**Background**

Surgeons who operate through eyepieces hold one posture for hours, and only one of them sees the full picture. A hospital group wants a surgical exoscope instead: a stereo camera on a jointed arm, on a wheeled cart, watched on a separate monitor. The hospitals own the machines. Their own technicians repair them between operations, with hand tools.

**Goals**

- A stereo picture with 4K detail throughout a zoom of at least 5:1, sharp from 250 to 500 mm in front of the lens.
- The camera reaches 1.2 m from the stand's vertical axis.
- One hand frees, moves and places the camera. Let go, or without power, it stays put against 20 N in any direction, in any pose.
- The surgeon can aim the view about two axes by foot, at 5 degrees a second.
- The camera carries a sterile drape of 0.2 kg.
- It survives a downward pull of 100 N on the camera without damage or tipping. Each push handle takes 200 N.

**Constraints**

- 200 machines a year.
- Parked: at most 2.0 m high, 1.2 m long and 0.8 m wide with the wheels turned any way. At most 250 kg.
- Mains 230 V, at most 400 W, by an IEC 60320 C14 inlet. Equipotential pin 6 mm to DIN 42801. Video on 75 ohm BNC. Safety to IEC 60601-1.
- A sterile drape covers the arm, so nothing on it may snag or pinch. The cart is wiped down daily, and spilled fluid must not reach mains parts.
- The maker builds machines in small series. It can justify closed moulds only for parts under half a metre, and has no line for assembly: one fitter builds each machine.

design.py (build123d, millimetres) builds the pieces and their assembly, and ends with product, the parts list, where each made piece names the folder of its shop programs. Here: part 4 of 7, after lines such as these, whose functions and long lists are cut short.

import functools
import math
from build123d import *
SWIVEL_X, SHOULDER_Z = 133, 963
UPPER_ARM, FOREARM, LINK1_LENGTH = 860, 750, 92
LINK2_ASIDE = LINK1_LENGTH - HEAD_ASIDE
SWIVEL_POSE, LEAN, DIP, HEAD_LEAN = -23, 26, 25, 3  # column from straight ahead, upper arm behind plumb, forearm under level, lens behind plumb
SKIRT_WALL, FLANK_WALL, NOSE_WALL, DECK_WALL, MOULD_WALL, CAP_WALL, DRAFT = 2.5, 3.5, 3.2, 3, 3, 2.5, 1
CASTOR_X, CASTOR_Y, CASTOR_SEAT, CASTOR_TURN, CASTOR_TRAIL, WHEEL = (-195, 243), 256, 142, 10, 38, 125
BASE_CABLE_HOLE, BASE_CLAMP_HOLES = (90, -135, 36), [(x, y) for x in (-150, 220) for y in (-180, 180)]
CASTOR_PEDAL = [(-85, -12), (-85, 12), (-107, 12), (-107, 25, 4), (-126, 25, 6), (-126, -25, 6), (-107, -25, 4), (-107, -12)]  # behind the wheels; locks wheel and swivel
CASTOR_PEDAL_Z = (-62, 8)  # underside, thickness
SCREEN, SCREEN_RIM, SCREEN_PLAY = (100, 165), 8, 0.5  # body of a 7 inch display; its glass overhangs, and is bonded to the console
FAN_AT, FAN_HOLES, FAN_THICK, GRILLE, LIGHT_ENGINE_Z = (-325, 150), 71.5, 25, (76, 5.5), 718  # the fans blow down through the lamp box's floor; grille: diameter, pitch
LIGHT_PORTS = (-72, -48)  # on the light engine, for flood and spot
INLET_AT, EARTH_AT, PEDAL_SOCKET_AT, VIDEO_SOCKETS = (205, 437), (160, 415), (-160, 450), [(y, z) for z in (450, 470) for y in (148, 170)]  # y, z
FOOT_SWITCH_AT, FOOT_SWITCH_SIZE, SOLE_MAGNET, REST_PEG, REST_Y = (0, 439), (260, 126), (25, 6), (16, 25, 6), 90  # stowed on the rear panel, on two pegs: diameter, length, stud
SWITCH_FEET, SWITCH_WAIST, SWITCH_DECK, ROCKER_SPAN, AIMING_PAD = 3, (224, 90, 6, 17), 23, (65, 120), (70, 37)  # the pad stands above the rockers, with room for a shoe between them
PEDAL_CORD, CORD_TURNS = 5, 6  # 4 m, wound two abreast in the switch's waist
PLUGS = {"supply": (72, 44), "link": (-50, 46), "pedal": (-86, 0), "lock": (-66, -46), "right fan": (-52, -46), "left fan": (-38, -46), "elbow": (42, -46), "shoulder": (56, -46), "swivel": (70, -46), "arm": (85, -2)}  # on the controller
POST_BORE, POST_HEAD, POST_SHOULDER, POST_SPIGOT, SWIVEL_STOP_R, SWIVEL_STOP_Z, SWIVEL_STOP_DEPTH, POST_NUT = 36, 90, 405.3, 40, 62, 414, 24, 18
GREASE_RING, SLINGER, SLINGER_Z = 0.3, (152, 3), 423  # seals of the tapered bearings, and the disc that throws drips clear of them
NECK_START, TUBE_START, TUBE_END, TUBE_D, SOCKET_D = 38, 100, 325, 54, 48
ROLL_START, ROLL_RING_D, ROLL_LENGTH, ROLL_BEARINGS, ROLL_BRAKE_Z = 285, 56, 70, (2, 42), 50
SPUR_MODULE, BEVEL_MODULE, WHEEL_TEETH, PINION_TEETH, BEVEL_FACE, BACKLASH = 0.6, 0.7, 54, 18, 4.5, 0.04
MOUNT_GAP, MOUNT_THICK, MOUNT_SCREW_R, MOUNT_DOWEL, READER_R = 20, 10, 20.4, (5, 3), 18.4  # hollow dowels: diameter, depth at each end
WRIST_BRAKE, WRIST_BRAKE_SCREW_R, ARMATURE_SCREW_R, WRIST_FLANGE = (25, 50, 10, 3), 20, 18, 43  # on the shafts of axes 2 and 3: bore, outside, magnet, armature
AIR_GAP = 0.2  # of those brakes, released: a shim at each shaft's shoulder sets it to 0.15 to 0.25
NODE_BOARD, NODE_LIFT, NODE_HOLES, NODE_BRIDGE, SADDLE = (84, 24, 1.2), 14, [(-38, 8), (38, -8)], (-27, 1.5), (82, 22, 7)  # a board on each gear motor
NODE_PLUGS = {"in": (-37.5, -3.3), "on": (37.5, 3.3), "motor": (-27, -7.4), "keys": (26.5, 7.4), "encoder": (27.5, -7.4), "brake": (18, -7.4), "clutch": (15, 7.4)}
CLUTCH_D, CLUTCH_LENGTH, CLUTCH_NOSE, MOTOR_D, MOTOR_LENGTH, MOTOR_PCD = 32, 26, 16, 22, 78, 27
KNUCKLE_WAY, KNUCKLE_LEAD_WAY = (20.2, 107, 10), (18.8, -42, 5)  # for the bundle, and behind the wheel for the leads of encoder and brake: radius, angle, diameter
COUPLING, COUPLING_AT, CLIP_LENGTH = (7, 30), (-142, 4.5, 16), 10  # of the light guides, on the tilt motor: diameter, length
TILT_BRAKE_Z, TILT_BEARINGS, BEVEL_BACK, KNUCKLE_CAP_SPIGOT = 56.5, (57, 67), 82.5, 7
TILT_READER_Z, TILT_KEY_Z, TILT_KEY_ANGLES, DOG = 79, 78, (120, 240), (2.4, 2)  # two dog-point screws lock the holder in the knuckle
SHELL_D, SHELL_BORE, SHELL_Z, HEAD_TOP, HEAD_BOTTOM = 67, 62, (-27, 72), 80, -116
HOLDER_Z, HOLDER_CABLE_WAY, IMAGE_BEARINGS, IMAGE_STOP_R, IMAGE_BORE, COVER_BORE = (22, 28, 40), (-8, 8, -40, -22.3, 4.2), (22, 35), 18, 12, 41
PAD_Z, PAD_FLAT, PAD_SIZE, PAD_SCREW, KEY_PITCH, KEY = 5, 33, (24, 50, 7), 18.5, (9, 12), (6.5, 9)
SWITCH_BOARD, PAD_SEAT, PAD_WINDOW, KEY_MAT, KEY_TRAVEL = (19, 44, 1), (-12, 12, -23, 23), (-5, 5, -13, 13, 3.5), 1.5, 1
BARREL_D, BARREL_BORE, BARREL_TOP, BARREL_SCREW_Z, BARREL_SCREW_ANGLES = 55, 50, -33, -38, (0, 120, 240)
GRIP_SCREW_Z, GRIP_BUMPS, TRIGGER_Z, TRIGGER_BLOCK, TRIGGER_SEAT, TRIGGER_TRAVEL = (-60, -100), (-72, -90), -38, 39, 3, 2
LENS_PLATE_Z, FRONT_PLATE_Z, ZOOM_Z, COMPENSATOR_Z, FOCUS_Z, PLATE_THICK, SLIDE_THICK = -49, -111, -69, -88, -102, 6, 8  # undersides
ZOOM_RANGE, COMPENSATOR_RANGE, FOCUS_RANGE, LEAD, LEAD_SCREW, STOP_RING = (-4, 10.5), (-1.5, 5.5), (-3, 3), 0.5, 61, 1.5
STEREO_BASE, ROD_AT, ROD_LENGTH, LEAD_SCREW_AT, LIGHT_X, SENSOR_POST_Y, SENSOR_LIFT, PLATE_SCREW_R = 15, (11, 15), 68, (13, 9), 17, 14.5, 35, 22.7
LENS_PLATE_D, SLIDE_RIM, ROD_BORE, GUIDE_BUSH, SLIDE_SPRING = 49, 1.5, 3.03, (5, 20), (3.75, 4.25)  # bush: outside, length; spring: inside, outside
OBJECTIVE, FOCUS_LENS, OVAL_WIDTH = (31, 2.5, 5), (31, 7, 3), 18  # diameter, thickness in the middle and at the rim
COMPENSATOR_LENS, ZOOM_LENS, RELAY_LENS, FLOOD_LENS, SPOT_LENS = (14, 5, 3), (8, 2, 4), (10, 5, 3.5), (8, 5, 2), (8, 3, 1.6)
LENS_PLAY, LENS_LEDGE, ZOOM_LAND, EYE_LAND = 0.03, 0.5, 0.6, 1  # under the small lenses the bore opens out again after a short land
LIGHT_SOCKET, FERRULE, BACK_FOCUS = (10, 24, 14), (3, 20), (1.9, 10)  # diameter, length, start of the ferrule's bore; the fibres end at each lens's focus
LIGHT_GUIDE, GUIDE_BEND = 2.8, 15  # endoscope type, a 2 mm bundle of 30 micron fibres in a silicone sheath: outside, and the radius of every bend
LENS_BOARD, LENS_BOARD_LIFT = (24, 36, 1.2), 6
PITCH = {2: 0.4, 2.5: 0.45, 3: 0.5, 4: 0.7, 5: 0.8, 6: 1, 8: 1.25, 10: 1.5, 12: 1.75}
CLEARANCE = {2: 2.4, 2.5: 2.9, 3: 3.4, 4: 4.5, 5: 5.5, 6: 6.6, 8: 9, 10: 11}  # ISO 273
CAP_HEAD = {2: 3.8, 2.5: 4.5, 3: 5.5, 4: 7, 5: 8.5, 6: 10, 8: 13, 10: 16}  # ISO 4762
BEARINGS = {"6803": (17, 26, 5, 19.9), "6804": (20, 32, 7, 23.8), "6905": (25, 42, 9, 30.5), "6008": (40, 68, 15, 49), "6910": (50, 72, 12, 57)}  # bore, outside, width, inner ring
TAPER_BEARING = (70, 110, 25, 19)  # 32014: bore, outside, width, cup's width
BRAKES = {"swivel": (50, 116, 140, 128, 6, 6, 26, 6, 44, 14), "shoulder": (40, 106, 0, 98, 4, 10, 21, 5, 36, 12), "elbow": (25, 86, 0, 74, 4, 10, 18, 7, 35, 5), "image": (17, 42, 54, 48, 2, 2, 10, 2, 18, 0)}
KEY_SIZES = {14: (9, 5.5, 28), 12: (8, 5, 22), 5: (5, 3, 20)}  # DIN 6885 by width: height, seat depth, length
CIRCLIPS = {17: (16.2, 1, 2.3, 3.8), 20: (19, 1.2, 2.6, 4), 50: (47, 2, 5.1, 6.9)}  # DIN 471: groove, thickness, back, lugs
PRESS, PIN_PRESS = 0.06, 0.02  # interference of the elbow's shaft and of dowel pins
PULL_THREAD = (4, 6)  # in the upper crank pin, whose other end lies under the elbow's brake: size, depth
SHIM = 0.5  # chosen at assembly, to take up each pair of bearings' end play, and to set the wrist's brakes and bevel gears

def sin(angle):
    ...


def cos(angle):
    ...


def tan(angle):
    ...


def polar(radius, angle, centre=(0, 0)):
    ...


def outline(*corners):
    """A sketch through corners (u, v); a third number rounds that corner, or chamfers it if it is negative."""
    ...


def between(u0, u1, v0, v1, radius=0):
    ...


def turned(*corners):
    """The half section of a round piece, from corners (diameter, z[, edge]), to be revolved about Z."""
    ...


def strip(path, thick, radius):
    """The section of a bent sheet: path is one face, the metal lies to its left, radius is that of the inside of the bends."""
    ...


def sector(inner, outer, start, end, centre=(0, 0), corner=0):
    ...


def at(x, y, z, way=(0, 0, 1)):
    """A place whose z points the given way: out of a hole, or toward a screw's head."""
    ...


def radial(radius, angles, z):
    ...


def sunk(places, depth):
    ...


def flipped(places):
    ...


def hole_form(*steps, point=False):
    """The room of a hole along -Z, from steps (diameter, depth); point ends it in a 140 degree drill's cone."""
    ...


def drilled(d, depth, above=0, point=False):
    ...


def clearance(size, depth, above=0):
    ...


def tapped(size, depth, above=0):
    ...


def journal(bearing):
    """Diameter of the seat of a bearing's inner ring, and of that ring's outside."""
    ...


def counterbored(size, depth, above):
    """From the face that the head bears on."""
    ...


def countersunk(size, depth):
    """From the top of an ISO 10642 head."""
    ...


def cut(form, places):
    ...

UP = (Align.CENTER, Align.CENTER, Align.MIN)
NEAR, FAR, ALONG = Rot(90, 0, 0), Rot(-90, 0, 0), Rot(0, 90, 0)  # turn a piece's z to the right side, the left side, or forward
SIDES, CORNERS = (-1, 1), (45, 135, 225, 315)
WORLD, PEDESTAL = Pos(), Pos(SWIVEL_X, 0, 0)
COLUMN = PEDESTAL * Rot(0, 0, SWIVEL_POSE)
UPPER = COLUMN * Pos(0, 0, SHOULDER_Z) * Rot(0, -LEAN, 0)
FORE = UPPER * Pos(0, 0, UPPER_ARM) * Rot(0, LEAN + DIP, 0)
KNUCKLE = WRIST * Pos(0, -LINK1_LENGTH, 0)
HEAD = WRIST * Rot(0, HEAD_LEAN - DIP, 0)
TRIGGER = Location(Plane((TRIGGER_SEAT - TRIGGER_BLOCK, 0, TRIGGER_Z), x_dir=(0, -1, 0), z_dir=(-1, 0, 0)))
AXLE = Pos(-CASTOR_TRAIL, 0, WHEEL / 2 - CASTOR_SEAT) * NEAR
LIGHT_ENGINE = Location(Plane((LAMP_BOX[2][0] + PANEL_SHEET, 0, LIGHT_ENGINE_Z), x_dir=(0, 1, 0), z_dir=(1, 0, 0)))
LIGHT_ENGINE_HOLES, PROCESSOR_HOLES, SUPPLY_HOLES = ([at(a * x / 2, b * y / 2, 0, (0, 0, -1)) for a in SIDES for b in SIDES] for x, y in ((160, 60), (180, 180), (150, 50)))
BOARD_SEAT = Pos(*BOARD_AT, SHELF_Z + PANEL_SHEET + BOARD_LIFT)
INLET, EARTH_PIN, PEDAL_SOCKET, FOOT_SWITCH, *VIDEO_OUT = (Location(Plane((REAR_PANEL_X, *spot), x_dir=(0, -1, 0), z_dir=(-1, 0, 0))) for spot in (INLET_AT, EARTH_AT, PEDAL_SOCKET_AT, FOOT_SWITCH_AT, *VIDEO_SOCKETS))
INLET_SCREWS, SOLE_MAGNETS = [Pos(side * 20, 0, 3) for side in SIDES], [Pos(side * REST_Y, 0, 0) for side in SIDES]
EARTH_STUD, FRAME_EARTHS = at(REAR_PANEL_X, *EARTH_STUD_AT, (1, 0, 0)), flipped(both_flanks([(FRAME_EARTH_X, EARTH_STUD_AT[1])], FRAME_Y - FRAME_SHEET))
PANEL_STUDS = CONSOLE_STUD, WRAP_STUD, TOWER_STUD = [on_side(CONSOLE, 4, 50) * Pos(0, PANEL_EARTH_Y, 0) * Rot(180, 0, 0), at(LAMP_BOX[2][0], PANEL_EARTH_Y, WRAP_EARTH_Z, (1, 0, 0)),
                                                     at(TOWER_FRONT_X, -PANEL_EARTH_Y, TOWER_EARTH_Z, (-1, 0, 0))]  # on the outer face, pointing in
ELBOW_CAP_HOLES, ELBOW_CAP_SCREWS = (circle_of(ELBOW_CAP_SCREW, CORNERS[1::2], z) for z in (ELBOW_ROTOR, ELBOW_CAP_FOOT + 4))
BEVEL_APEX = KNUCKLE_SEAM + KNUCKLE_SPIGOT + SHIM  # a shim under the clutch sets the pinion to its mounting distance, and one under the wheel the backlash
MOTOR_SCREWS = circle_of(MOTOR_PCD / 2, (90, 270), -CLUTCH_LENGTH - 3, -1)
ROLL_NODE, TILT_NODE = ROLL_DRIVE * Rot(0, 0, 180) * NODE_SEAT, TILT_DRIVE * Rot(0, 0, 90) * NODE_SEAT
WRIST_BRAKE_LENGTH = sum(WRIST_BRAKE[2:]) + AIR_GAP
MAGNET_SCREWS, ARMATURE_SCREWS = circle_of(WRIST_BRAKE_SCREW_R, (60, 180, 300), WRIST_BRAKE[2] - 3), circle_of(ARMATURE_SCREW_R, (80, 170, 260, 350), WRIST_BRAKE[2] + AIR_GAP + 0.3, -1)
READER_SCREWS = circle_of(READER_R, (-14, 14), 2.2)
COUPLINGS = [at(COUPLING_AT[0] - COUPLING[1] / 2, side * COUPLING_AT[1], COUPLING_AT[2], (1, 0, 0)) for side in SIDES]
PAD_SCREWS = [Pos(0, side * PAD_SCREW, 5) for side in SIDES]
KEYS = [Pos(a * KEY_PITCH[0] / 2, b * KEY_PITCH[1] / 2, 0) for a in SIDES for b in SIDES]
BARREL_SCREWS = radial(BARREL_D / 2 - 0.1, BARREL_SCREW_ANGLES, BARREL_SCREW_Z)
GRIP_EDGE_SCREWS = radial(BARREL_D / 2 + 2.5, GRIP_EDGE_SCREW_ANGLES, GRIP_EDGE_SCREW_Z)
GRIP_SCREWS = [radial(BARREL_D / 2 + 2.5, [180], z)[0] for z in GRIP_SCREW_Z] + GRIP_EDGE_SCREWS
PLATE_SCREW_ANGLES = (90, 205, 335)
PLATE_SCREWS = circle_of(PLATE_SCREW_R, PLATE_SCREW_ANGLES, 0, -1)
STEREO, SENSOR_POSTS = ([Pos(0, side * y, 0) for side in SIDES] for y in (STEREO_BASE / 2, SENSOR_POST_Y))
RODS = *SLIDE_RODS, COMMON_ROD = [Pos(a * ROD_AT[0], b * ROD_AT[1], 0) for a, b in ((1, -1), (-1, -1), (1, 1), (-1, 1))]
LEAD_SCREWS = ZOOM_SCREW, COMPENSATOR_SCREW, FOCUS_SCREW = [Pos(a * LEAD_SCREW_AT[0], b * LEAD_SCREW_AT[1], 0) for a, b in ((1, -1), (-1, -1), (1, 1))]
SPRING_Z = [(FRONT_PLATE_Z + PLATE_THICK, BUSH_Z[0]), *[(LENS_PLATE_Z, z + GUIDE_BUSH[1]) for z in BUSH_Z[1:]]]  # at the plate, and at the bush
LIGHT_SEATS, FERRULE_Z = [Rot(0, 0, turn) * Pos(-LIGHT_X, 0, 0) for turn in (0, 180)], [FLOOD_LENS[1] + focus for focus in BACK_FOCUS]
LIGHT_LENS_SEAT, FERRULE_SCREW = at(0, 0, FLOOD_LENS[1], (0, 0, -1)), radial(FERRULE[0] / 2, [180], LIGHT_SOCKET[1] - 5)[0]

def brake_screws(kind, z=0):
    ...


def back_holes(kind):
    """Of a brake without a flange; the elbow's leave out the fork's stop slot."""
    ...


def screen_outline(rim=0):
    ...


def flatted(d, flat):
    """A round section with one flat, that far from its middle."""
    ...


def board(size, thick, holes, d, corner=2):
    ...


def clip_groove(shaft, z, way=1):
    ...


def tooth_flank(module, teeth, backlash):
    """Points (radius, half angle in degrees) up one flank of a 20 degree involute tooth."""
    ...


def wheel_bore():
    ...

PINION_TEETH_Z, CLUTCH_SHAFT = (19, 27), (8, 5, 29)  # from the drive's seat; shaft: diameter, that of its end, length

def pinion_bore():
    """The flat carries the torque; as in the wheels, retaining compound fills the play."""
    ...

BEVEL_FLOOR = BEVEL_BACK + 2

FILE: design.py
def make_switch_pad():
    width, height, proud = PAD_SIZE
    with BuildPart() as pad:
        extrude(Plane.XY.offset(-3) * between(-width / 2, width / 2, -height / 2, height / 2, 4), proud + 3)
        fillet(pad.faces().sort_by(Axis.Z)[-1].edges(), 2)
        cut(drilled(SHELL_D + 0.2, 80), [at(0, 40, -PAD_FLAT, (0, 1, 0))])
        extrude(Plane.XY.offset(-3) * between(-SWITCH_BOARD[0] / 2 - 0.3, SWITCH_BOARD[0] / 2 + 0.3, -SWITCH_BOARD[1] / 2 - 0.3, SWITCH_BOARD[1] / 2 + 0.3, 2), SWITCH_BOARD[2] + 3, mode=Mode.SUBTRACT)
        extrude(between(-SWITCH_BOARD[0] / 2 - 0.3, SWITCH_BOARD[0] / 2 + 0.3, -14.3, 14.3, 2), SWITCH_BOARD[2] + KEY_MAT, mode=Mode.SUBTRACT)
        for key in KEYS:
            extrude(key * between(-KEY[0] / 2 - 0.3, KEY[0] / 2 + 0.3, -KEY[1] / 2 - 0.3, KEY[1] / 2 + 0.3, 2.3), proud, mode=Mode.SUBTRACT)
        cut(counterbored(2, 6, 4), PAD_SCREWS)
    return pad.part


COVER_TOP, COVER_BOTTOM = HOLDER_Z[0] - 2, LENS_PLATE_Z + PLATE_THICK
IMAGE_CLIP = IMAGE_BEARINGS[1] + BEARINGS["6803"][2] + SHIM
IMAGE_STOP = Pos(IMAGE_STOP_R, 0, COVER_TOP)


@functools.cache
def upper_cover_blank():
    seat, ring = journal("6803")
    top = HOLDER_Z[2] + BRAKES["image"][8] + 1
    with BuildPart() as cover:
        revolve(turned((COVER_BORE, COVER_BOTTOM, -0.3), (BARREL_BORE - 0.06, COVER_BOTTOM, -0.4), (BARREL_BORE - 0.06, BARREL_TOP), (60, BARREL_TOP, -0.5), (60, SHELL_Z[0] - 1, -0.5), (44, SHELL_Z[0] - 1), (44, COVER_TOP, -0.5), (ring - 0.3, COVER_TOP),
                       (ring - 0.3, IMAGE_BEARINGS[0]), (seat, IMAGE_BEARINGS[0]), *clip_groove(seat, IMAGE_CLIP), (seat, top, -0.5), (IMAGE_BORE, top, -0.7), (IMAGE_BORE, COVER_TOP - 5, -0.7), (COVER_BORE, COVER_TOP - 5)), Axis.Z)
    return cover.part


def make_upper_cover():
    """The head's upper half reaches up inside the shell, and ends in the hollow shaft of axis 1."""
    with BuildPart() as cover:
        add(upper_cover_blank())
        cut(drilled(3 - PIN_PRESS, 6), [IMAGE_STOP])
        cut(tapped(2, 5), sunk(PLATE_SCREWS, COVER_BOTTOM))
        cut(drilled(2.5, 7), sunk(BARREL_SCREWS, 2))  # tapped M2.5
        cut(drilled(CLEARANCE[2.5], 4.5), sunk(GRIP_EDGE_SCREWS, 2))  # room for these screws' tips
        cut(drilled(3.5, 8), radial(BARREL_BORE / 2 + 1, [180], TRIGGER_Z))  # for the trigger's lead
    return cover.part


@functools.cache
def barrel_blank():
    with BuildPart() as barrel:
        revolve(turned((43, HEAD_BOTTOM, -0.5), (BARREL_D, HEAD_BOTTOM, 2), (BARREL_D, BARREL_TOP), (BARREL_BORE, BARREL_TOP, -0.4), (BARREL_BORE, HEAD_BOTTOM + 2), (43, HEAD_BOTTOM + 2)), Axis.Z)
    return barrel.part


def make_barrel():
    with BuildPart() as barrel:
        add(barrel_blank())
        cut(countersunk(2.5, 4), BARREL_SCREWS)
        cut(drilled(2.5, 5), sunk(GRIP_SCREWS, 2))  # tapped M2.5
        cut(drilled(3.5, 5), radial(BARREL_D / 2 + 1, [180], TRIGGER_Z))
    return barrel.part


def make_grip():
    """The barrel's dark back: trigger block, two finger bumps and the lip at the rim."""
    skin = BARREL_D / 2 + 2.5
    with BuildPart() as grip:
        extrude(Plane.XY.offset(HEAD_BOTTOM) * sector(BARREL_D / 2 - 1, skin, 96, 264), BARREL_TOP - HEAD_BOTTOM - 0.3)
        extrude(Plane.XZ * outline((-26, SHELL_Z[0] - 2), (-TRIGGER_BLOCK + 4, SHELL_Z[0] - 2), (-TRIGGER_BLOCK, SHELL_Z[0] - 4, 1), (-TRIGGER_BLOCK, TRIGGER_Z - 9, 4), (-26, TRIGGER_Z - 18)), 11, both=True)
        for z in GRIP_BUMPS:
            with BuildSketch(Plane.XY.offset(z)) as bump:
                with Locations((3.5 - skin, 0)):
                    Ellipse(7.5, 14)
                add(between(3.5 - skin, 0, -15, 15), mode=Mode.SUBTRACT)
            revolve(bump.sketch, Axis((3.5 - skin, 0, z), (0, 1, 0)))
        extrude(Plane.XZ * outline((-22, HEAD_BOTTOM), (-skin - 6, HEAD_BOTTOM, 1), (-skin - 6, HEAD_BOTTOM + 4, 1.5), (-skin + 1, HEAD_BOTTOM + 8.5), (-22, HEAD_BOTTOM + 8.5)), 12, both=True)
        revolve(turned((0, -130), (BARREL_D, -130), (BARREL_D, BARREL_TOP - 0.3), (60.6, BARREL_TOP - 0.3), (60.6, 0), (0, 0)), Axis.Z, mode=Mode.SUBTRACT)
        extrude(Plane(TRIGGER) * between(-7.4, 7.4, -6.9, 5.4), TRIGGER_SEAT, mode=Mode.SUBTRACT)
        extrude(Plane(TRIGGER) * between(-4, 4, -4, 4), -6, mode=Mode.SUBTRACT)
        cut(drilled(3.5, 14), [TRIGGER])
        cut(countersunk(2.5, 4), GRIP_SCREWS)
    return grip.part


def make_trigger():
    back = TRIGGER_TRAVEL + 0.3
    with BuildPart() as trigger:
        extrude(Plane.YZ * outline((-6.5, back), (-6.5, TRIGGER_SEAT + 7, 1.5), (5, TRIGGER_SEAT + 4, 1.5), (5, back)), 7, both=True)
        cut(drilled(3.7, 5), flipped([Pos()]))
    return trigger.part


def optics_disc(d, thick):
    with BuildPart() as disc:
        revolve(turned((0, 0), (d, 0, -0.3), (d, thick, -0.3), (0, thick)), Axis.Z)
    return disc.part


def lens_seat(glass):
    """Diameters of the bored seat, and of the aperture under it."""
    return glass[0] + LENS_PLAY, glass[0] - 2 * LENS_LEDGE


def cut_lens_seat(glass, thick, places, land=None):
    (seat, aperture), depth = lens_seat(glass), max(glass[1:])
    below = [(aperture, depth + land), (glass[0], depth + land), (glass[0], thick)] if land else [(aperture, thick)]
    cut(hole_form((seat, 0), (seat, depth), (aperture, depth), *below), sunk(places, -thick))


def oval(rim=0):
    """The outline of objective and focus lens."""
    with BuildSketch() as sketch:
        SlotOverall(OBJECTIVE[0] + 2 * rim, OVAL_WIDTH + 2 * rim, rotation=90)
    return sketch.sketch


def cut_oval_seat(glass, thick):
    extrude(Plane.XY.offset(thick) * oval(LENS_PLAY), -max(glass[1:]), mode=Mode.SUBTRACT)
    extrude(oval(-LENS_LEDGE), thick, mode=Mode.SUBTRACT)


def make_lens_plate():
    """Top of the optical frame: relay lenses, guide rods, lens motors and the sensors' posts"""
    with BuildPart() as plate:
        add(optics_disc(LENS_PLATE_D, PLATE_THICK))
        cut_lens_seat(RELAY_LENS, PLATE_THICK, STEREO)
        cut(drilled(3 - PIN_PRESS, PLATE_THICK), sunk(RODS, -PLATE_THICK))
        cut(drilled(5.1, PLATE_THICK), sunk(LEAD_SCREWS + LIGHT_SEATS, -PLATE_THICK))
        cut(drilled(2.5, PLATE_THICK), sunk(SENSOR_POSTS, -PLATE_THICK))  # tapped M2.5
        cut(clearance(2, PLATE_THICK), PLATE_SCREWS)
    return plate.part


def slide_outline(k):
    """An oval with two lugs: one for its own rod and screw, one for the common rod."""
    rod, screw, common = (tuple(place.position)[:2] for place in (SLIDE_RODS[k], LEAD_SCREWS[k], COMMON_ROD))
    with BuildSketch() as sketch:
        add(oval(SLIDE_RIM))
        for spot, radius in ((rod, 4.4), (screw, 3.4), (common, 4.4)):
            SlotCenterPoint((spot[0] / 2, spot[1] / 2), spot, 2 * radius)
        offset(amount=2.2)
        offset(amount=-2.2)  # leaves the mill's radius in the corners
    return sketch.sketch


def rod_slot(k):
    """Points at the slide's own rod, so that the common rod only keeps it from turning."""
    x, y, _ = COMMON_ROD.position - SLIDE_RODS[k].position
    with BuildSketch() as slot:
        with Locations(COMMON_ROD):
            SlotOverall(4.5, ROD_BORE, rotation=math.degrees(math.atan2(y, x)))
    return slot.sketch


def slide(k, glass, land=None):
    """Hangs on a long bush beside its screw; a spring on the same rod takes up the play of both. Screws and rods have PFPE grease"""
    with BuildPart() as carrier:
        extrude(slide_outline(k), SLIDE_THICK)
        extrude(rod_slot(k), SLIDE_THICK, mode=Mode.SUBTRACT)
        if land:
            cut_lens_seat(glass, SLIDE_THICK, STEREO, land)
        else:
            cut_oval_seat(glass, SLIDE_THICK)
        cut(drilled(GUIDE_BUSH[0] - PIN_PRESS, SLIDE_THICK), sunk([SLIDE_RODS[k]], -SLIDE_THICK))
        cut(drilled(3, SLIDE_THICK), sunk([LEAD_SCREWS[k]], -SLIDE_THICK))  # tapped M3 for the lead screw
    return carrier.part


def make_zoom_slide():
    return slide(0, ZOOM_LENS, ZOOM_LAND)


def make_compensator_slide():
    return slide(1, COMPENSATOR_LENS, EYE_LAND)


def make_focus_slide():
    return slide(2, FOCUS_LENS)


def key_notches():
    """The finished optics go into the upper cover, and their screws are reached through these."""
    with BuildSketch() as notches:
        for angle in PLATE_SCREW_ANGLES:
            SlotCenterPoint(polar(PLATE_SCREW_R + 3, angle), polar(PLATE_SCREW_R, angle), 5)
    return notches.sketch


def make_front_plate():
    with BuildPart() as plate:
        add(optics_disc(BARREL_BORE - 0.1, PLATE_THICK))
        extrude(key_notches(), PLATE_THICK, mode=Mode.SUBTRACT)
        cut_oval_seat(OBJECTIVE, PLATE_THICK)
        cut(drilled(LIGHT_SOCKET[0], PLATE_THICK), sunk(LIGHT_SEATS, -PLATE_THICK))
        cut(drilled(3 - PIN_PRESS, PLATE_THICK), sunk(RODS, -PLATE_THICK))
    return plate.part


@functools.cache
def light_socket_blank():
    (outside, length, start), (seat, aperture), bore = LIGHT_SOCKET, lens_seat(FLOOD_LENS), FERRULE[0]
    with BuildPart() as socket:
        revolve(turned((seat, 0), (outside - 0.03, 0, -0.2), (outside - 0.03, length, -0.2), (bore, length), (bore, start), (aperture, start), (aperture, FLOOD_LENS[1]), (seat, FLOOD_LENS[1])), Axis.Z)
    return socket.part


@functools.cache
def make_light_socket():
    """Centres the light guide's ferrule behind its lens, and keeps stray light from the optics"""
    with BuildPart() as socket:
        add(light_socket_blank())
        cut(drilled(2, 1, 4), [FERRULE_SCREW])  # tapped M2
    return socket.part


def make_lens_driver():
    return board(LENS_BOARD[:2], LENS_BOARD[2], SENSOR_POSTS, 2.7, 6)


def make_heat_spreader():
    with BuildPart() as spreader:
        extrude(between(-9, 9, -SENSOR_POST_Y - 4, SENSOR_POST_Y + 4, 6), 2)
        cut(clearance(2.5, 2), sunk(SENSOR_POSTS, -2))
    return spreader.part


# ================================================================ bought parts
def hex_socket(size, top, depth):
    with BuildSketch(Plane.XY.offset(top)) as socket:
        RegularPolygon(size / 2, 6, major_radius=False)
    extrude(socket.sketch, -depth, mode=Mode.SUBTRACT)


@functools.cache
def cap_screw(d, length):
    with BuildPart() as screw:
        revolve(turned((0, -length), (d, -length, -0.12 * d), (d, 0), (CAP_HEAD[d], 0), (CAP_HEAD[d], d, -0.1 * d), (0, d)), Axis.Z)
        hex_socket(0.8 * d, d, 0.55 * d)
    return screw.part


@functools.cache
def button_screw(d, length):
    head = 1.75 * d if d in (6, 10) else 1.9 * d
    with BuildPart() as screw:
        revolve(turned((0, -length), (d, -length, -0.12 * d), (d, 0), (head, 0), (head, 0.1 * d), (0.82 * head, 0.36 * d), (0.8 * d, 0.55 * d), (0, 0.55 * d)), Axis.Z)
        hex_socket(0.62 * d, 0.55 * d, 0.35 * d)
    return screw.part


@functools.cache
def sunk_screw(d, length):
    with BuildPart() as screw:
        revolve(turned((0, -length), (d, -length, -0.1 * d), (d, -0.62 * d), (2.24 * d, 0), (0, 0)), Axis.Z)
        hex_socket(0.62 * d, 0, 0.4 * d)
    return screw.part


@functools.cache
def set_screw(d, length):
    with BuildPart() as screw:
        revolve(turned((0, -length), (d, -length, -0.12 * d), (d, 0), (0, 0)), Axis.Z)
        hex_socket(0.5 * d, 0, 0.39 * length)
    return screw.part


@functools.cache
def dog_screw(d, length):
    """Its shoulder lies on z = 0."""
    with BuildPart() as screw:
        revolve(turned((0, -DOG[1]), (DOG[0], -DOG[1], -0.2), (DOG[0], 0), (d, 0, -0.12 * d), (d, length - DOG[1]), (0, length - DOG[1])), Axis.Z)
        hex_socket(0.5 * d, length - DOG[1], 0.6 * d)
    return screw.part


@functools.cache
def clinch_stud(d, length):
    with BuildPart() as stud:
        revolve(turned((0, 0), (d, 0), (d, length, -0.12 * d), (0, length)), Axis.Z)
    return stud.part


def heat_set_insert(d, length):
    with BuildPart() as insert:
        revolve(turned((d, -length), (d + 1, -length), (d + 1, 0), (d, 0)), Axis.Z)
    return insert.part


@functools.cache
def dowel(d, length):
    with BuildPart() as pin:
        revolve(turned((0, 0), (d, 0, -min(0.1 * d, 1)), (d, length, -min(0.1 * d, 1)), (0, length)), Axis.Z)
    return pin.part


@functools.cache
def pull_out_dowel(d, length):
    """ISO 8735: tapped at one end for a puller."""
    with BuildPart() as pin:
        add(dowel(d, length))
        cut(tapped(*PULL_THREAD), [at(0, 0, 0, (0, 0, -1))])
    return pin.part


@functools.cache
def sleeve(bore, outside, length):
    with BuildPart() as ring:
        revolve(turned((bore, 0), (outside, 0), (outside, length), (bore, length)), Axis.Z)
    return ring.part


@functools.cache
def nut(d, flats, height):
    with BuildPart() as piece:
        with BuildSketch():
            RegularPolygon(flats / 2, 6, major_radius=False)
            Circle(d / 2, mode=Mode.SUBTRACT)
        extrude(amount=height)
    return piece.part


@functools.cache
def standoff(d, flats, length, stud):
    with BuildPart() as post:
        with BuildSketch():
            RegularPolygon(flats / 2, 6, major_radius=False)
        extrude(amount=length)
        cut(drilled(d, 2 * d), [Pos(0, 0, length)])
        add(drilled(d, stud))
    return post.part


@functools.cache
def inner_ring(name):
    bore, _, width, ring = BEARINGS[name]
    return sleeve(bore, ring, width)


@functools.cache
def outer_ring(name):
    """With the balls and their shields."""
    _, outside, width, ring = BEARINGS[name]
    land = outside - (outside - ring) * 0.45
    with BuildPart() as piece:
        revolve(turned((ring + 0.1, 0.3), (land, 0.3), (land, 0), (outside, 0), (outside, width), (land, width), (land, width - 0.3), (ring + 0.1, width - 0.3)), Axis.Z)
    return piece.part


@functools.cache
def make_taper_cup():
    _, outside, _, width = TAPER_BEARING
    with BuildPart() as cup:
        revolve(turned((outside - 17, 0), (outside, 0, -1), (outside, width), (outside - 6, width)), Axis.Z)
    return cup.part


@functools.cache
def make_taper_cone():
    """With its rollers and cage."""
    bore, outside, whole, width = TAPER_BEARING
    with BuildPart() as cone:
        revolve(turned((bore, 0.5), (bore + 10, 0.5), (bore + 10, 1.5), (outside - 17 + 11 * 1.5 / width - 0.04, 1.5), (outside - 6.04, width), (bore + 22, whole - 3), (bore + 18, whole - 3), (bore + 18, whole), (bore, whole, -1)), Axis.Z)
    return cone.part


@functools.cache
def make_grease_ring():
    """Clamped against the cone; its rim runs on the cup."""
    bore, outside, whole, width = TAPER_BEARING
    path = [(outside / 2 - 1.5, width + 0.05), (outside / 2 - 1.5, width + 3), (bore / 2 + 11, whole), (bore / 2 + 0.1, whole)]
    with BuildPart() as ring:
        revolve(Plane.XZ * strip(path[::-1], GREASE_RING, 0.5), Axis.Z)
    return ring.part


def make_slide_spring(k):
    """As fitted, on that slide's rod."""
    return sleeve(*SLIDE_SPRING, abs(SPRING_Z[k][1] - SPRING_Z[k][0]))


def make_post_nut():
    with BuildPart() as piece:
        revolve(turned((70, 0), (80, 0), (84, 6), (92, 6), (92, POST_NUT - 3), (85, POST_NUT), (70, POST_NUT)), Axis.Z)
        with PolarLocations(46, 4):
            Box(7, 8, 2 * POST_NUT, mode=Mode.SUBTRACT)
    return piece.part


@functools.cache
def circlip(shaft):
    groove, thick, back, lugs = CIRCLIPS[shaft]
    with BuildPart() as clip:
        with BuildSketch():
            with Locations((0, 0.2 * back)):
                Circle(groove / 2 + 0.8 * back)
            add(sector(groove / 2, groove / 2 + lugs, 240, 300))
            Circle(groove / 2, mode=Mode.SUBTRACT)
            add(between(-0.09 * shaft, 0.09 * shaft, -shaft, 0), mode=Mode.SUBTRACT)
        extrude(amount=thick)
    return clip.part


@functools.cache
def make_disc_springs():
    """Six discs in series, drawn pressed."""
    with BuildPart() as stack:
        for k in range(6):
            low, high = (0.15, 0) if k % 2 else (0, 0.15)
            revolve(turned((5.2, 0.65 * k + low), (10, 0.65 * k + high), (10, 0.65 * k + high + 0.52), (5.2, 0.65 * k + low + 0.52)), Axis.Z)
    return stack.part


def brake_magnet(kind):
    bore, body, flange, _, screw, plate, magnet, *_ = BRAKES[kind]
    with BuildPart() as piece:
        Cylinder(body / 2, magnet, align=UP)
        if flange:
            with BuildSketch():
                Circle(flange / 2)
                Rectangle(body + 0.4, body + 0.4, mode=Mode.INTERSECT)
            extrude(amount=plate)
            cut(clearance(screw, plate), brake_screws(kind, plate))
        else:
            cut(drilled(screw, plate), back_holes(kind))
        cut(drilled(brake_hub(kind) + 1, magnet), [Pos(0, 0, magnet)])
    return piece.part


def brake_hub(kind):
    return round(BRAKES[kind][0] * 1.3 + 3)


def brake_set_screw(kind):
    """Over the key, or on the shaft if there is none: size, length and place."""
    bore, *_, length, key = BRAKES[kind]
    size, under = (3, 4) if not key else (4, 4) if bore < 30 else (5, 5), bore / 2 + (KEY_SIZES[key][0] - KEY_SIZES[key][1] if key else 0)
    return *size, radial(under + size[1], [0], length - (6 if key else 3))[0]


def brake_armature(kind):
    bore, body, *_, magnet, armature, length, key = BRAKES[kind]
    size, _, place = brake_set_screw(kind)
    with BuildPart() as piece:
        revolve(turned((bore, 2), (brake_hub(kind), 2), (brake_hub(kind), magnet), (body - 1, magnet), (body - 1, magnet + armature), (brake_hub(kind) + 2, magnet + armature), (brake_hub(kind) + 2, length, -0.5), (bore, length)), Axis.Z)
        if key:
            extrude(between(0, bore / 2 + KEY_SIZES[key][0] - KEY_SIZES[key][1] + 0.2, -key / 2, key / 2), length, mode=Mode.SUBTRACT)
        cut(drilled(size, 12, 5), [place])
        if kind == "elbow":
            cut(drilled(2.5, 5), ELBOW_CAP_HOLES)
    return piece.part


@functools.cache
def make_wrist_magnet():
    bore, outside, length, _ = WRIST_BRAKE
    with BuildPart() as magnet:
        revolve(turned((bore, 0), (outside, 0, -0.3), (outside, length), (bore, length)), Axis.Z)
        cut(counterbored(2.5, length, length), MAGNET_SCREWS)
    return magnet.part


@functools.cache
def make_wrist_armature():
    """With the flat spring that carries its torque without play, and lets it close the air gap; drawn released."""
    (bore, outside), start = WRIST_BRAKE[:2], WRIST_BRAKE[2] + AIR_GAP
    with BuildPart() as armature:
        revolve(turned((bore, start), (outside - 1, start), (outside - 1, WRIST_BRAKE_LENGTH), (bore, WRIST_BRAKE_LENGTH)), Axis.Z)
        cut(countersunk(2.5, 4), ARMATURE_SCREWS)
    return armature.part


def parallel_key(kind):
    width = BRAKES[kind][-1]
    height, depth, length = KEY_SIZES[width]
    with BuildPart() as key:
        with BuildSketch(Plane.XY.offset(-depth)):
            SlotOverall(length, width)
        extrude(amount=height)
    return key.part


@functools.cache
def make_castor_stem():
    with BuildPart() as stem:
        revolve(turned((0, -30), (16, -30), (16, -6), (32, -6), (32, 0), (12, 0), (12, 22, -1), (0, 22)), Axis.Z)
    return stem.part


@functools.cache
def make_castor_body():
    with BuildPart() as body:
        revolve(turned((0, -76), (48, -76, 12), (48, -6.05, 3), (16.1, -6.05), (16.1, -30.1), (0, -30.1)), Axis.Z)
        for side in SIDES:
            cut(drilled(WHEEL + 3, 20), [AXLE * at(0, 0, side * 33, (0, 0, side))])
        with BuildSketch(Plane(AXLE)):
            Circle(WHEEL / 2 - 5)
            add(outline((35, -35), (52, -8), (52, -54, 2), (40, -48)))  # cable guard
        extrude(amount=12.9, both=True)
        cut(drilled(16.1, 24), [Pos(0, 0, -6.1)])
        cut(drilled(32.4, 10), [Pos(0, 0, 3.95)])
        cut(drilled(12.1, 40), [AXLE * Pos(0, 0, 20)])
        extrude(Plane.XY.offset(CASTOR_PEDAL_Z[0]) * outline(*CASTOR_PEDAL), CASTOR_PEDAL_Z[1])
    return body.part


@functools.cache
def make_castor_wheels():
    half = [(12, 13), (WHEEL - 16, 13), (WHEEL - 16, 38, 2), (0, 40)]
    with BuildPart() as wheels:
        revolve(turned(*half, *[(d, -z, *edge) for d, z, *edge in half[::-1]]), Axis.Z)
    return wheels.part


@functools.cache
def make_castor_tyre():
    with BuildPart() as tyre:
        revolve(turned((WHEEL - 16, 14), (WHEEL, 14, 4), (WHEEL, 36, 6), (WHEEL - 16, 36)), Axis.Z)
    return tyre.part


@functools.cache
def make_rest_peg():
    d, length, stud = REST_PEG
    with BuildPart() as peg:
        revolve(turned((0, -stud), (4, -stud, -0.4), (4, 0), (d, 0), (d, length, 2), (0, length)), Axis.Z)
    return peg.part

@functools.cache
def make_gear_motor():
    """Encoder, motor and planetary gearhead, behind the clutch."""
    face = -CLUTCH_LENGTH
    with BuildPart() as motor:
        revolve(turned((0, face - MOTOR_LENGTH), (MOTOR_D, face - MOTOR_LENGTH, 1), (MOTOR_D, face - 66), (MOTOR_D - 1, face - 66), (MOTOR_D - 1, face - 34), (MOTOR_D, face - 34), (MOTOR_D, face - 3), (CLUTCH_D, face - 3), (CLUTCH_D, face), (4.1, face), (4.1, face - 8), (0, face - 8)), Axis.Z)
        cut(clearance(2, 3), MOTOR_SCREWS)
    return motor.part


def make_gear_motor_shaft():
    with BuildPart() as shaft:
        extrude(Plane.XY.offset(-CLUTCH_LENGTH) * flatted(4, 1.5), 12)
        add(Pos(0, 0, -CLUTCH_LENGTH) * drilled(4, 7.95))
    return shaft.part


def make_clutch_housing():
    """With power its teeth couple the motor; without, the joint is free to be turned by hand."""
    shaft = CLUTCH_SHAFT[0] + 0.1
    with BuildPart() as housing:
        revolve(turned((10.1, -CLUTCH_LENGTH), (CLUTCH_D, -CLUTCH_LENGTH, -0.3), (CLUTCH_D, 0, -0.5), (CLUTCH_NOSE - 0.02, 0), (CLUTCH_NOSE - 0.02, MOUNT_THICK, -0.5),
                       (shaft, MOUNT_THICK), (shaft, -4), (24.1, -4), (24.1, 8 - CLUTCH_LENGTH), (10.1, 8 - CLUTCH_LENGTH)), Axis.Z)
        cut(drilled(2, 7), sunk(MOTOR_SCREWS, 3))
    return housing.part


def make_clutch_shaft():
    (d, end, length), step = CLUTCH_SHAFT, PINION_TEETH_Z[0]
    with BuildPart() as shaft:
        revolve(turned((0, 1 - CLUTCH_LENGTH), (10, 1 - CLUTCH_LENGTH), (10, 8.05 - CLUTCH_LENGTH), (24, 8.05 - CLUTCH_LENGTH), (24, -4.05), (d, -4.05), (d, step), (end, step), (end, length, -0.3), (0, length)), Axis.Z)
        extrude(Plane.XY.offset(-CLUTCH_LENGTH) * flatted(4, 1.5), 13, mode=Mode.SUBTRACT)
        extrude(Plane.XY.offset(step) * between(2, 3, -3, 3), length - step, mode=Mode.SUBTRACT)
    return shaft.part


def add_bevel_teeth(teeth, mate, phase):
    """Straight teeth whose pitch cone has its apex at the origin and opens toward -z. Returns the root cone's heel and toe."""
    cone, length = math.degrees(math.atan2(teeth, mate)), BEVEL_MODULE * math.hypot(teeth, mate) / 2
    virtual, toe = teeth / cos(cone), 1 - BEVEL_FACE / length
    points = tooth_flank(BEVEL_MODULE, virtual, 0.06)
    points.insert(0, (points[0][0] - 0.3, points[0][1]))
    on_back = lambda high, wide: Vector(length * sin(cone) + high * cos(cone), wide, high * sin(cone) - length * cos(cone))
    heel = [on_back(r * cos(a) - BEVEL_MODULE * virtual / 2, side * r * sin(a)) for side in SIDES for r, a in points[::side]]
    tooth = Solid.make_loft([Wire.make_polygon([point * share for point in heel]) for share in (1, toe)], ruled=True)
    add([Rot(0, 0, phase + 360 * k / teeth) * tooth for k in range(teeth)])
    root = on_back(-1.25 * BEVEL_MODULE, 0)
    return (2 * root.X + 0.1, root.Z - 0.02), (2 * root.X * (toe - 0.004), root.Z * (toe - 0.004))


def make_bevel_wheel():
    back = BEVEL_BACK - LINK1_LENGTH
    with BuildPart() as wheel:
        heel, toe = add_bevel_teeth(WHEEL_TEETH, PINION_TEETH, HEAD_LEAN - DIP)
        hub, floor = TILT_BEARINGS[1] + 7 + SHIM - LINK1_LENGTH, BEVEL_FLOOR - LINK1_LENGTH
        revolve(turned((0, hub), (23.5, hub), (23.5, back), (heel[0], back), heel, toe, (toe[0], floor), (0, floor)), Axis.Z)
        extrude(wheel_bore(), 30, both=True, mode=Mode.SUBTRACT)
    return wheel.part


def make_bevel_pinion():
    with BuildPart() as pinion:
        heel, toe = add_bevel_teeth(PINION_TEETH, WHEEL_TEETH, 180 / PINION_TEETH)
        revolve(turned((0, PINION_TEETH_Z[0] - BEVEL_APEX), (9, PINION_TEETH_Z[0] - BEVEL_APEX), (9, heel[1] - 1), (heel[0], heel[1] - 1), heel, toe, (0, toe[1])), Axis.Z)
        extrude(pinion_bore(), -BEVEL_APEX, mode=Mode.SUBTRACT)
    return pinion.part


@functools.cache
def make_encoder_reader():
    with BuildPart() as reader:
        extrude(sector(12.5, 20.8, -24, 24, corner=1), 2.2)
        cut(countersunk(2, 3), READER_SCREWS)
    return reader.part


@functools.cache
def lens(d, middle, rim):
    with BuildPart() as glass:
        with BuildSketch(Plane.XZ):
            with BuildLine():
                TangentArc((0, middle), (d / 2, rim), tangent=(1, 0))
                Polyline((d / 2, rim), (d / 2, 0), (0, 0), (0, middle))
            make_face()
        revolve(axis=Axis.Z)
    return glass.part


def oval_lens(glass):
    with BuildPart() as edged:
        add(lens(*glass))
        extrude(oval(-0.01), 10, mode=Mode.INTERSECT)
    return edged.part


@functools.cache
def make_lens_motor():
    with BuildPart() as motor:
        revolve(turned((1.6, -4), (5, -4), (5, 0), (8, 0), (8, 11, 0.5), (0, 11), (0, 8), (1.6, 8)), Axis.Z)
    return motor.part


@functools.cache
def make_lens_screw():
    with BuildPart() as screw:
        revolve(turned((0, -LEAD_SCREW), (3, -LEAD_SCREW, -0.3), (3, -4.05), (1.55, -4.05), (1.55, 7.95), (0, 7.95)), Axis.Z)
    return screw.part


@functools.cache
def make_image_sensor():
    """The chip's long side lies along the stereo base. Each is centred, squared and focused on a test chart through the finished optics, and bonded there."""
    with BuildPart() as sensor:
        extrude(between(-8, 8, -4.5, 4.5, 0.5), -1)
        extrude(Plane.XY.offset(-1) * between(-2.5, 2.5, -3.5, 3.5), -2)
    return sensor.part


def make_trigger_switch():
    with BuildPart() as switch:
        extrude(between(-4, 4, -4, 4, 0.5), -6)
        cut(drilled(3.6, 2 + TRIGGER_TRAVEL), [Pos()])
    return switch.part


def make_lock_switch():
    with BuildPart() as switch:
        revolve(turned((0, -19), (26, -19, 1), (26, -MOULD_WALL), (10, -MOULD_WALL), (10, 5), (6.05, 5), (6.05, -8), (0, -8)), Axis.Z)
    return switch.part


def make_lock_switch_shaft():
    with BuildPart() as shaft:
        add(Pos(0, 0, 6) * drilled(6, 13.95))
        extrude(Plane.XY.offset(6) * flatted(6, 1.5), 8)
    return shaft.part


def unit(size, holes):
    """A cased unit that stands on z = 0, with tapped holes underneath."""
    with BuildPart() as case:
        extrude(between(-size[0] / 2, size[0] / 2, -size[1] / 2, size[1] / 2, 2), size[2])
        cut(drilled(4, 10), holes)
    return case.part


def make_light_engine():
    with BuildPart() as engine:
        add(unit((200, 90, 96), LIGHT_ENGINE_HOLES))
        with Locations((0, 0, 41)):
            with GridLocations(1, 8, 1, 10):
                Box(200, 5, 50, mode=Mode.SUBTRACT)  # heat sink
        with Locations(*[(x, 0, 96) for x in LIGHT_PORTS]):
            Cylinder(9, 16, align=UP)  # light guide sockets
    return engine.part


@functools.cache
def make_fan():
    with BuildPart() as fan:
        with BuildSketch():
            RectangleRounded(80, 80, 4)
            Circle(38, mode=Mode.SUBTRACT)
            with GridLocations(FAN_HOLES, FAN_HOLES, 2, 2):
                Circle(2.25, mode=Mode.SUBTRACT)
        extrude(amount=FAN_THICK)
        Cylinder(16, FAN_THICK - 2, align=UP)
        for angle in CORNERS[:2]:
            Box(78, 4, 2, rotation=(0, 0, angle), align=UP)
        with Locations((0, 0, FAN_THICK / 2)):
            with PolarLocations(25, 7):
                Box(22, 18, 1.2, rotation=(40, 0, 0))
    return fan.part


def make_touch_screen():
    with BuildPart() as screen:
        extrude(screen_outline(SCREEN_RIM), 2)
        extrude(screen_outline(), -9)
    return screen.part


def make_mains_inlet():
    with BuildPart() as inlet:
        with BuildSketch():
            RectangleRounded(31, 51.5, 2)
            SlotOverall(50, 12)
        extrude(amount=3)
        extrude(between(-13.5, 13.5, -23.5, 23.5, 2), -26)
        extrude(Plane.XY.offset(3) * outline((-12, -21.5), (12, -21.5), (12, -5.5, -5), (-12, -5.5, -5)), -17, mode=Mode.SUBTRACT)
        for x, y in ((-7, -15.5), (7, -15.5), (0, -11.5)):
            extrude(Plane.XY.offset(-14) * between(x - 1, x + 1, y - 2, y + 2), 14)
        extrude(Plane.XY.offset(3) * between(-9, 9, 8, 20, 1), 4, taper=10)
        cut(countersunk(3, 3), INLET_SCREWS)
    return inlet.part


@functools.cache
def panel_socket(thread, flange, nose, proud, bore=0):
    """Goes through the rear panel from outside, and takes a nut behind it."""
    with BuildPart() as socket:
        revolve(turned((0, -12), (thread, -12), (thread, 0), (flange, 0), (flange, 3, -0.5), (nose, 3), (nose, proud, -0.5), (0, proud)), Axis.Z)
        if bore:
            cut(drilled(bore, proud - 3), [Pos(0, 0, proud)])
    return socket.part


@functools.cache
def make_hose_tail():
    """Its flange seals on the sheet, and takes a nut behind it."""
    with BuildPart() as tail:
        revolve(turned((6, 1.5, -1), (18, 1.5, -0.8), (18, 0), (12, 0), (12, -8), (8, -8), (8, -18), (9, -18), (7.5, -24), (6, -24)), Axis.Z)
    return tail.part


def make_pedal_plug():
    with BuildPart() as plug:
        revolve(turned((0, 3), (10, 3), (10, 10), (22, 10, -1), (22, 26, -1), (17, 26), (17, 56, 5), (0, 56)), Axis.Z)
        revolve(Pos(0, 0, 45) * NEAR * turned((0, 0), (16, 0), (16, 18), (8, 34), (0, 34)), Axis((0, 0, 45), (0, 1, 0)))
    return plug.part


def make_foot_switch():
    """Sole, a waist for the cord, and the deck with the rockers for zoom and focus."""
    (*waist, sole, under), (d, top), (inner, outer) = SWITCH_WAIST, AIMING_PAD, ROCKER_SPAN
    with BuildPart() as switch:
        with Locations(*SOLE_MAGNETS):
            Cylinder(SOLE_MAGNET[0] / 2 + 3, SWITCH_FEET, align=UP)
        for size, corner, low, high in ((FOOT_SWITCH_SIZE, 20, SWITCH_FEET, sole), (waist, 18, sole, under), (FOOT_SWITCH_SIZE, 20, under, SWITCH_DECK)):
            extrude(Plane.XY.offset(low) * between(*[side * length / 2 for length in size for side in SIDES], corner), high - low)
        rocker = outline((-52, SWITCH_DECK), (52, SWITCH_DECK), (52, top - 5, 3), (0, SWITCH_DECK + 4, 40), (-52, top - 5, 3))
        for side in SIDES:
            extrude(Plane.YZ.offset(side * (inner + outer) / 2) * rocker, (outer - inner) / 2, both=True)
        revolve(turned((0, SWITCH_DECK), (d, SWITCH_DECK), (d - 4, top, 4), (0, top - 2)), Axis.Z)  # four-way aiming pad
        cut(drilled(SOLE_MAGNET[0] + 0.1, SOLE_MAGNET[1]), flipped(SOLE_MAGNETS))
    return switch.part


# ================================================================ words for the product's lists
STEEL, SHEET, C45, GEAR_STEEL, BEARING_STEEL, IRON, BRASS, BRONZE = "mild steel S235", "steel DC01", "steel C45", "alloy steel 42CrMo4", "bearing steel 100Cr6", "cast iron", "brass C360", "phosphor bronze"
ALUMINIUM, STRONG_ALUMINIUM, PROFILE_ALUMINIUM, CAST_ALUMINIUM = "aluminium 6061-T6", "aluminium 7075-T6", "aluminium 6063-T6", "aluminium A356"
WHITE, PEARL, SILVER, PALE, GREY = "#f5f1e9 paint", "#e2ded6 paint", "#bfc0c0 paint", "#d9d9d4 paint", "#55585a paint"
TAUPE, GUNMETAL, DARK, BLACK, MATT = "#6e655d paint", "#6b6b6a paint", "#24282a paint", "#161617 paint", "black anodised aluminium"
CASTOR = "twin-wheel swivel castor 125 mm, M12 stem, 125 kg, with a pedal that locks wheel and swivel and reaches 128 mm from the stem"
SWIVEL_BEARING = "tapered roller bearing 32014, 70 x 110 x 25"
GEAR_MOTOR = "coreless DC gear motor 22 mm with encoder and planetary gearhead 270:1, 24 V 12 W, 1.5 N m"  # wound for 22 mN m an ampere
CLUTCH = "electromagnetic tooth clutch 32 mm with hardened shaft in two ball bearings, 24 V 4 W, 2 N m"
WRIST_MAGNET, WRIST_ARMATURE = "magnet of a flat permanent-magnet brake 25 x 50, 24 V 6 W, 4 N m", "brake armature 25 x 49 on a flat spring, free of play"
SHOULDER_BRAKE_UNIT, ELBOW_BRAKE_UNIT = "hollow permanent-magnet brake 106 mm, 24 V 24 W, 45 N m", "hollow permanent-magnet brake 86 mm, 24 V 18 W, 28 N m"
TRIGGER_SWITCH = "sprung push switch 8 x 8, two poles, 24 V 50 mA, 5 N, 2 mm travel"
SLIDE_SPRING_NAME = "compression spring, stainless, wire 0.25, outside 4.25, free length 55, 24 coils, 0.022 N/mm"
BEVEL_PAIR = "bevel gear pair module 0.7, 18 and 54 teeth, hardened steel, with D bores"
SETTING_SHIM = "shim ring 20 x 24 x 0.5, from a set 0.05 to 1.0 in steps of 0.05"
STEPPER = "micro stepper motor 8 mm with lead screw M3 and home sensor, 5 V 0.5 W"


def made(folder, material, finish):
    return {"folder": folder, "material": material, "finish": finish}


def bought(name, material, finish, grams, *threads, **more):
    return {"bought": name, "material": material, "finish": finish, "grams": grams, **({"threads": list(threads)} if threads else {}), **more}


def point(frame, x=0, y=0, z=0):
    return [round(v, 3) for v in (frame * Pos(x, y, z)).position]


def way(frame, x=0, y=0, z=1):
    return [round(v, 6) for v in (frame * Pos(x, y, z)).position - frame.position]


def thread(d, mouth, length, male=False, pitch=None):
    return {"male": male, "d": d, "pitch": pitch or PITCH[d], "from": point(mouth), "to": point(mouth, z=-length)}


def threads(d, length, mouths):
    return [thread(d, mouth, length) for mouth in mouths]


def standoff_threads(d, length, stud):
    return [thread(d, Pos(0, 0, length), 2 * d), thread(d, Pos(), stud, male=True)]


def brake_thread(kind):
    size, length, place = brake_set_screw(kind)
    return thread(size, place, length - 0.2)


def copies(name, last, first=1):
    return [f"{name}-{k}" for k in range(first, last + 1)]


def hinge(name, on, moves, frame, reach=None, **more):
    """About the frame's z."""
    return {"name": name, "type": "hinge", "on": on, "moves": moves, "at": point(frame), "axis": way(frame), **({"range": list(reach)} if reach else {}), **more}


def glide(name, on, moves, frame, reach, **more):
    return {**hinge(name, on, moves, frame, reach, **more), "type": "slide"}


def stops(joint, reach, *between):
    return [{"joint": joint, "at": end, "between": list(between)} for end in reach]


def put(names, frame, travel, x=0, y=0, z=1):
    """One step of the assembly: these copies come from that way of the frame."""
    return {"put": [names] if isinstance(names, str) else names, "from": way(frame, x, y, z), "travel": travel}


def driven(name, places, travel, first=1):
    """Steps for screws, nuts or pins that each come along their own axis."""
    steps = {}
    for k, place in enumerate(places, first):
        steps.setdefault(tuple(way(place)), put([], place, travel))["put"].append(f"{name}-{k}")
    return list(steps.values())


def group(name, first, *steps):
    return {"group": name, "steps": [{"put": [first] if isinstance(first, str) else first}, *steps]}


def bearing_seats(band, seat, starts, centre=(0, 0)):
    """On the sizes as drawn, JS7 and js6 make K7 and k6."""
    return {"general": "ISO 2768-mK", "features": [{"at": [centre[0], centre[1] + seat[0] / 2, start + seat[1] / 2], "size": band, "ra": 0.8} for start in starts]}


def bearing(name, k):
    return [f"{name} outer ring-{k}", f"{name} inner ring-{k}"]


def brake(name):
    return [f"{name} brake magnet-1", f"{name} brake armature-1"]


def wrist_fittings(name):
    """What stands still of a wrist joint's brake, stops and node."""
    return [f"{name} brake magnet-1", *copies(f"{name} magnet screw", 3), *copies(f"{name} stop screw", 2), f"{name} node saddle-1", *copies(f"{name} node insert", 2), f"{name} node-1", *copies(f"{name} node screw", 2)]


def brake_steps(name, frame, screws_from=1):
    return [put(brake(name), frame, 60), put(copies(f"{name} brake screw", 4), frame, 25, z=screws_from), put(f"{name} brake set screw-1", frame, 12, 1, 0, 0)]


def stud_steps(k):
    return [put(f"Panel stud-{k}", PANEL_STUDS[k - 1], 15, z=-1), put(f"Panel stud washer-{k}", PANEL_STUDS[k - 1], 15), put(f"Panel stud nut-{k}", PANEL_STUDS[k - 1], 15)]


def hose_tail_steps(k, seat):
    return [put(f"Hose tail-{k}", seat, 30), put(f"Hose tail nut-{k}", seat, 25, z=-1)]


def drive_group(name, frame, pinion, node):
    return group(f"{name} drive", [f"{name} clutch housing-1", f"{name} clutch shaft-1"],
                 put([f"{name} gear motor-1", f"{name} gear motor shaft-1"], frame, 20, z=-1), put(copies(f"{name} motor screw", 2), frame, 15, z=-1), put(pinion, frame, 20),
                 put(f"{name} node saddle-1", node, 10), put(copies(f"{name} node insert", 2), node, 10), put(f"{name} node-1", node, 10), put(copies(f"{name} node screw", 2), node, 12))


def run(body, frame, *corners):
    """Corners of a cable's way, in a frame of that body."""
    return [(body, (frame * Pos(*corner)).position) for corner in corners]


def cable(d, colour, *runs, bend=3.2):
    """Straight from corner to corner, and bent round each at that many diameters."""
    corners = [corner for stretch in runs for corner in stretch]
    legs = [b - a for (_, a), (_, b) in zip(corners, corners[1:])]
    spots = [(*corners[0], legs[0])]
    for (body, corner), before, after in zip(corners[1:], legs, legs[1:]):
        reach = max(bend * d * tan(before.get_angle(after) / 2), min(3 * d, before.length / 3, after.length / 3))
        spots += [(body, corner - before.normalized() * reach, before), (body, corner + after.normalized() * reach, after)]
    spots.append((*corners[-1], legs[-1]))
    kept = spots[:1] + [spot for spot, following in zip(spots[1:], spots[2:]) if (following[1] - spot[1]).dot(following[2].normalized()) > 0.3] + spots[-1:]
    return {"d": d, "finish": f"{colour} rubber", "through": [[body, [round(v, 2) for v in spot], [round(v, 4) for v in heading.normalized()]] for body, spot, heading in kept]}


# ---------------------------------------------------------------- cable ways: the bundle passes each joint along its axis, where it only twists
LIGHT_LANE, ARM_LANE, CAMERA_LANE, ELBOW_LANE, SHOULDER_LANE = -3.4, 0, 3.5, 5.9, 8.2  # side by side in the bundle
LANE_WAYS = {"cart": way(WORLD, 1, 0, 0), "column": way(COLUMN, 1, 0, 0), "upper arm": way(UPPER, 1, 0, 0), "forearm": way(FORE), "link 2": way(FORE)}
TWIN = LIGHT_GUIDE / 2 + 0.1  # the two light guides share a lane


def in_cart(*corners):
    return run("cart", WORLD, *corners)


def earth(*corners):
    return cable(2.4, "green yellow", in_cart(*corners))


def up_the_frame(side):
    """From the earth screw of that frame."""
    screw = FRAME_EARTHS[side > 0]
    return point(screw, z=2.7), point(screw, z=20), (*point(screw, z=20)[:2], 560)


def plug(name, top):
    """From a socket on the controller straight up."""
    x, y, z = point(BOARD_SEAT, *PLUGS[name], 1.6)
    return in_cart((x, y, z), (x, y, top))


def wound_cord():
    """Round the foot switch's waist, and out at its lower corner."""
    length, width, sole, under = SWITCH_WAIST
    corners = [(-length / 4, -(width + PEDAL_CORD) / 2, sole + PEDAL_CORD / 2 + 0.2)]
    for turn in range(CORD_TURNS):
        out, z = PEDAL_CORD * (turn // 2 + 0.5), (sole + under) / 2 + (PEDAL_CORD / 2 + 0.2) * (1 if turn % 4 in (1, 2) else -1)
        corners += [(a * (length / 2 + out), b * (width / 2 + out), z) for a, b in ((-1, -1), (-1, 1), (1, 1), (1, -1))]
    return run("cart", FOOT_SWITCH, *corners[:-1], (corners[-1][0], PEDAL_SOCKET_AT[1] - FOOT_SWITCH_AT[1] - 100, corners[-1][2]))


def up_the_column(lane, top):
    x, y = BASE_CABLE_HOLE[0] + lane, BASE_CABLE_HOLE[1]
    return (in_cart((x, y, top), (x, y, 143), (SWIVEL_X + lane, 0, 143), (SWIVEL_X + lane, 0, 200))
            + run("column", COLUMN, (lane, 0, 500), (lane, 0, 568), (lane, -160, 645), (lane, -160, 800)))


def up_the_arm(lane):
    return run("column", COLUMN, (lane, -181, 870), (lane, -181, SHOULDER_Z)) + run("upper arm", UPPER, (lane + 2, -15, 0), (lane + 2, -15, 135))


def through_the_elbow(lane):
    return (run("upper arm", UPPER * Pos(4.5 + lane, 0, UPPER_ARM), (0, 17, -135), (0, 17, -37), (0, 50, -37))
            + run("forearm", FORE * Pos(0, 0, lane), (0, 50, 0), (0, 0, 0), (TUBE_START, 0, 0)))


def past_the_roll_drive(lane):
    return run("forearm", FORE * Pos(0, 0, lane), (TUBE_START + 35, 8, 0), (ROLL_START - 65, 8, 0))


def through_the_wrist(lane):
    return run("forearm", FORE, (ROLL_START - 38, 0, lane)) + run("link 2", FORE, (400, 0, lane), (455, -0.22 * LINK2_ASIDE, lane))


def through_the_knuckle(across, out, start=-78):
    """Along the cable way, down at 60 degrees over the gear guard, and into the hollow shaft; across and out are from the bundle's middle."""
    side, high = polar(*KNUCKLE_WAY[:2])
    knee, fall = -11.3 + out * tan(30), 25 - across + out * tan(30)
    return run("link 2", KNUCKLE, (start, side + across, high + out), (knee, side + across, high + out), (knee + fall * cos(60), side + across, high + out - fall * sin(60)))


def abreast(corners, by):
    """The same way, that far to one side within its lane."""
    legs = [b - a for (_, a), (_, b) in zip(corners, corners[1:])]
    shifted = []
    for (body, corner), *pair in zip(corners, legs[:1] + legs, legs + legs[-1:]):
        before, after = (Vector(LANE_WAYS[body]).cross(leg).normalized() for leg in pair)
        shifted.append((body, corner + (before + after) * (by / (1 + before.dot(after)))))
    return shifted


def light_guides(k):
    """Flood or spot: from the light engine to its coupling in link 2, and from there to the head."""
    side, port, coupling = SIDES[k], LIGHT_PORTS[k], KNUCKLE * COUPLINGS[k]
    lane = up_the_column(LIGHT_LANE, 400) + up_the_arm(LIGHT_LANE) + through_the_elbow(LIGHT_LANE) + past_the_roll_drive(LIGHT_LANE) + through_the_wrist(LIGHT_LANE)
    arm = run("cart", LIGHT_ENGINE, (port, 0, 112)), in_cart((RISER_X, port, LIGHT_ENGINE_Z), (RISER_X, port, 520), (-40, port - 60, 440)), abreast(lane, side * TWIN), run("link 2", coupling, (0, 0, -30), (0, 0, 0))
    head = (run("link 2", coupling, (0, 0, COUPLING[1]), (0, 0, COUPLING[1] + 10)), through_the_knuckle(side * TWIN, 0), into_the_head(side * TWIN, -4.5, SHELL_GAP + 1, 2 * GUIDE_BEND),
            run("head", HEAD, (side * TWIN, 2 * GUIDE_BEND - SHELL_GAP - 1, 13.5), (side * LIGHT_X, 0, 4.5), (side * LIGHT_X, 0, FRONT_PLATE_Z + FERRULE_Z[k] + FERRULE[1])))
    return [cable(LIGHT_GUIDE, "black", *runs, bend=GUIDE_BEND / LIGHT_GUIDE) for runs in (arm, head)]


def node_plug(node, name, *rises):
    """From a socket on a wrist node, that far above its board."""
    return run("forearm" if node is ROLL_NODE else "link 2", node, *[(*NODE_PLUGS[name], NODE_BOARD[2] + rise) for rise in rises or (0, 6.5)])


def node_leads(node):
    """To the gear motor, with its encoder, and to the clutch."""
    (body, _), (u, v), beside = node_plug(node, "in")[0], NODE_PLUGS["clutch"], -NODE_BOARD[1] / 2 - 2.5
    motor = run(body, node * Pos(NODE_PLUGS["motor"][0], 0, 0), (0, beside, NODE_BOARD[2] + 4.5), (2, beside, -NODE_LIFT), (2, -MOTOR_D / 2, -NODE_LIFT))
    return [cable(1, "grey", node_plug(node, "motor", 0, 4.5), motor), cable(1.2, "grey", node_plug(node, "clutch"), run(body, node, (u + 45, v, NODE_BOARD[2] + 6.5), (u + 45, v, 0.2)))]


def round_the_clutch(name):
    """From a socket on the tilt node to the bundle's way through the knuckle."""
    return node_plug(TILT_NODE, name) + run("link 2", KNUCKLE, (-77, -13, -20), (-72, -21.5, -3), (-65, -16, 14))


def to_the_holder(name, lift):
    """From a socket on the tilt node through the knuckle's lead way, which ends behind the wheel."""
    y, z = polar(*KNUCKLE_LEAD_WAY[:2])
    return node_plug(TILT_NODE, name) + run("link 2", KNUCKLE, (-84, y + lift, -19), (-72, y + lift, z), (-24, y + lift, z))
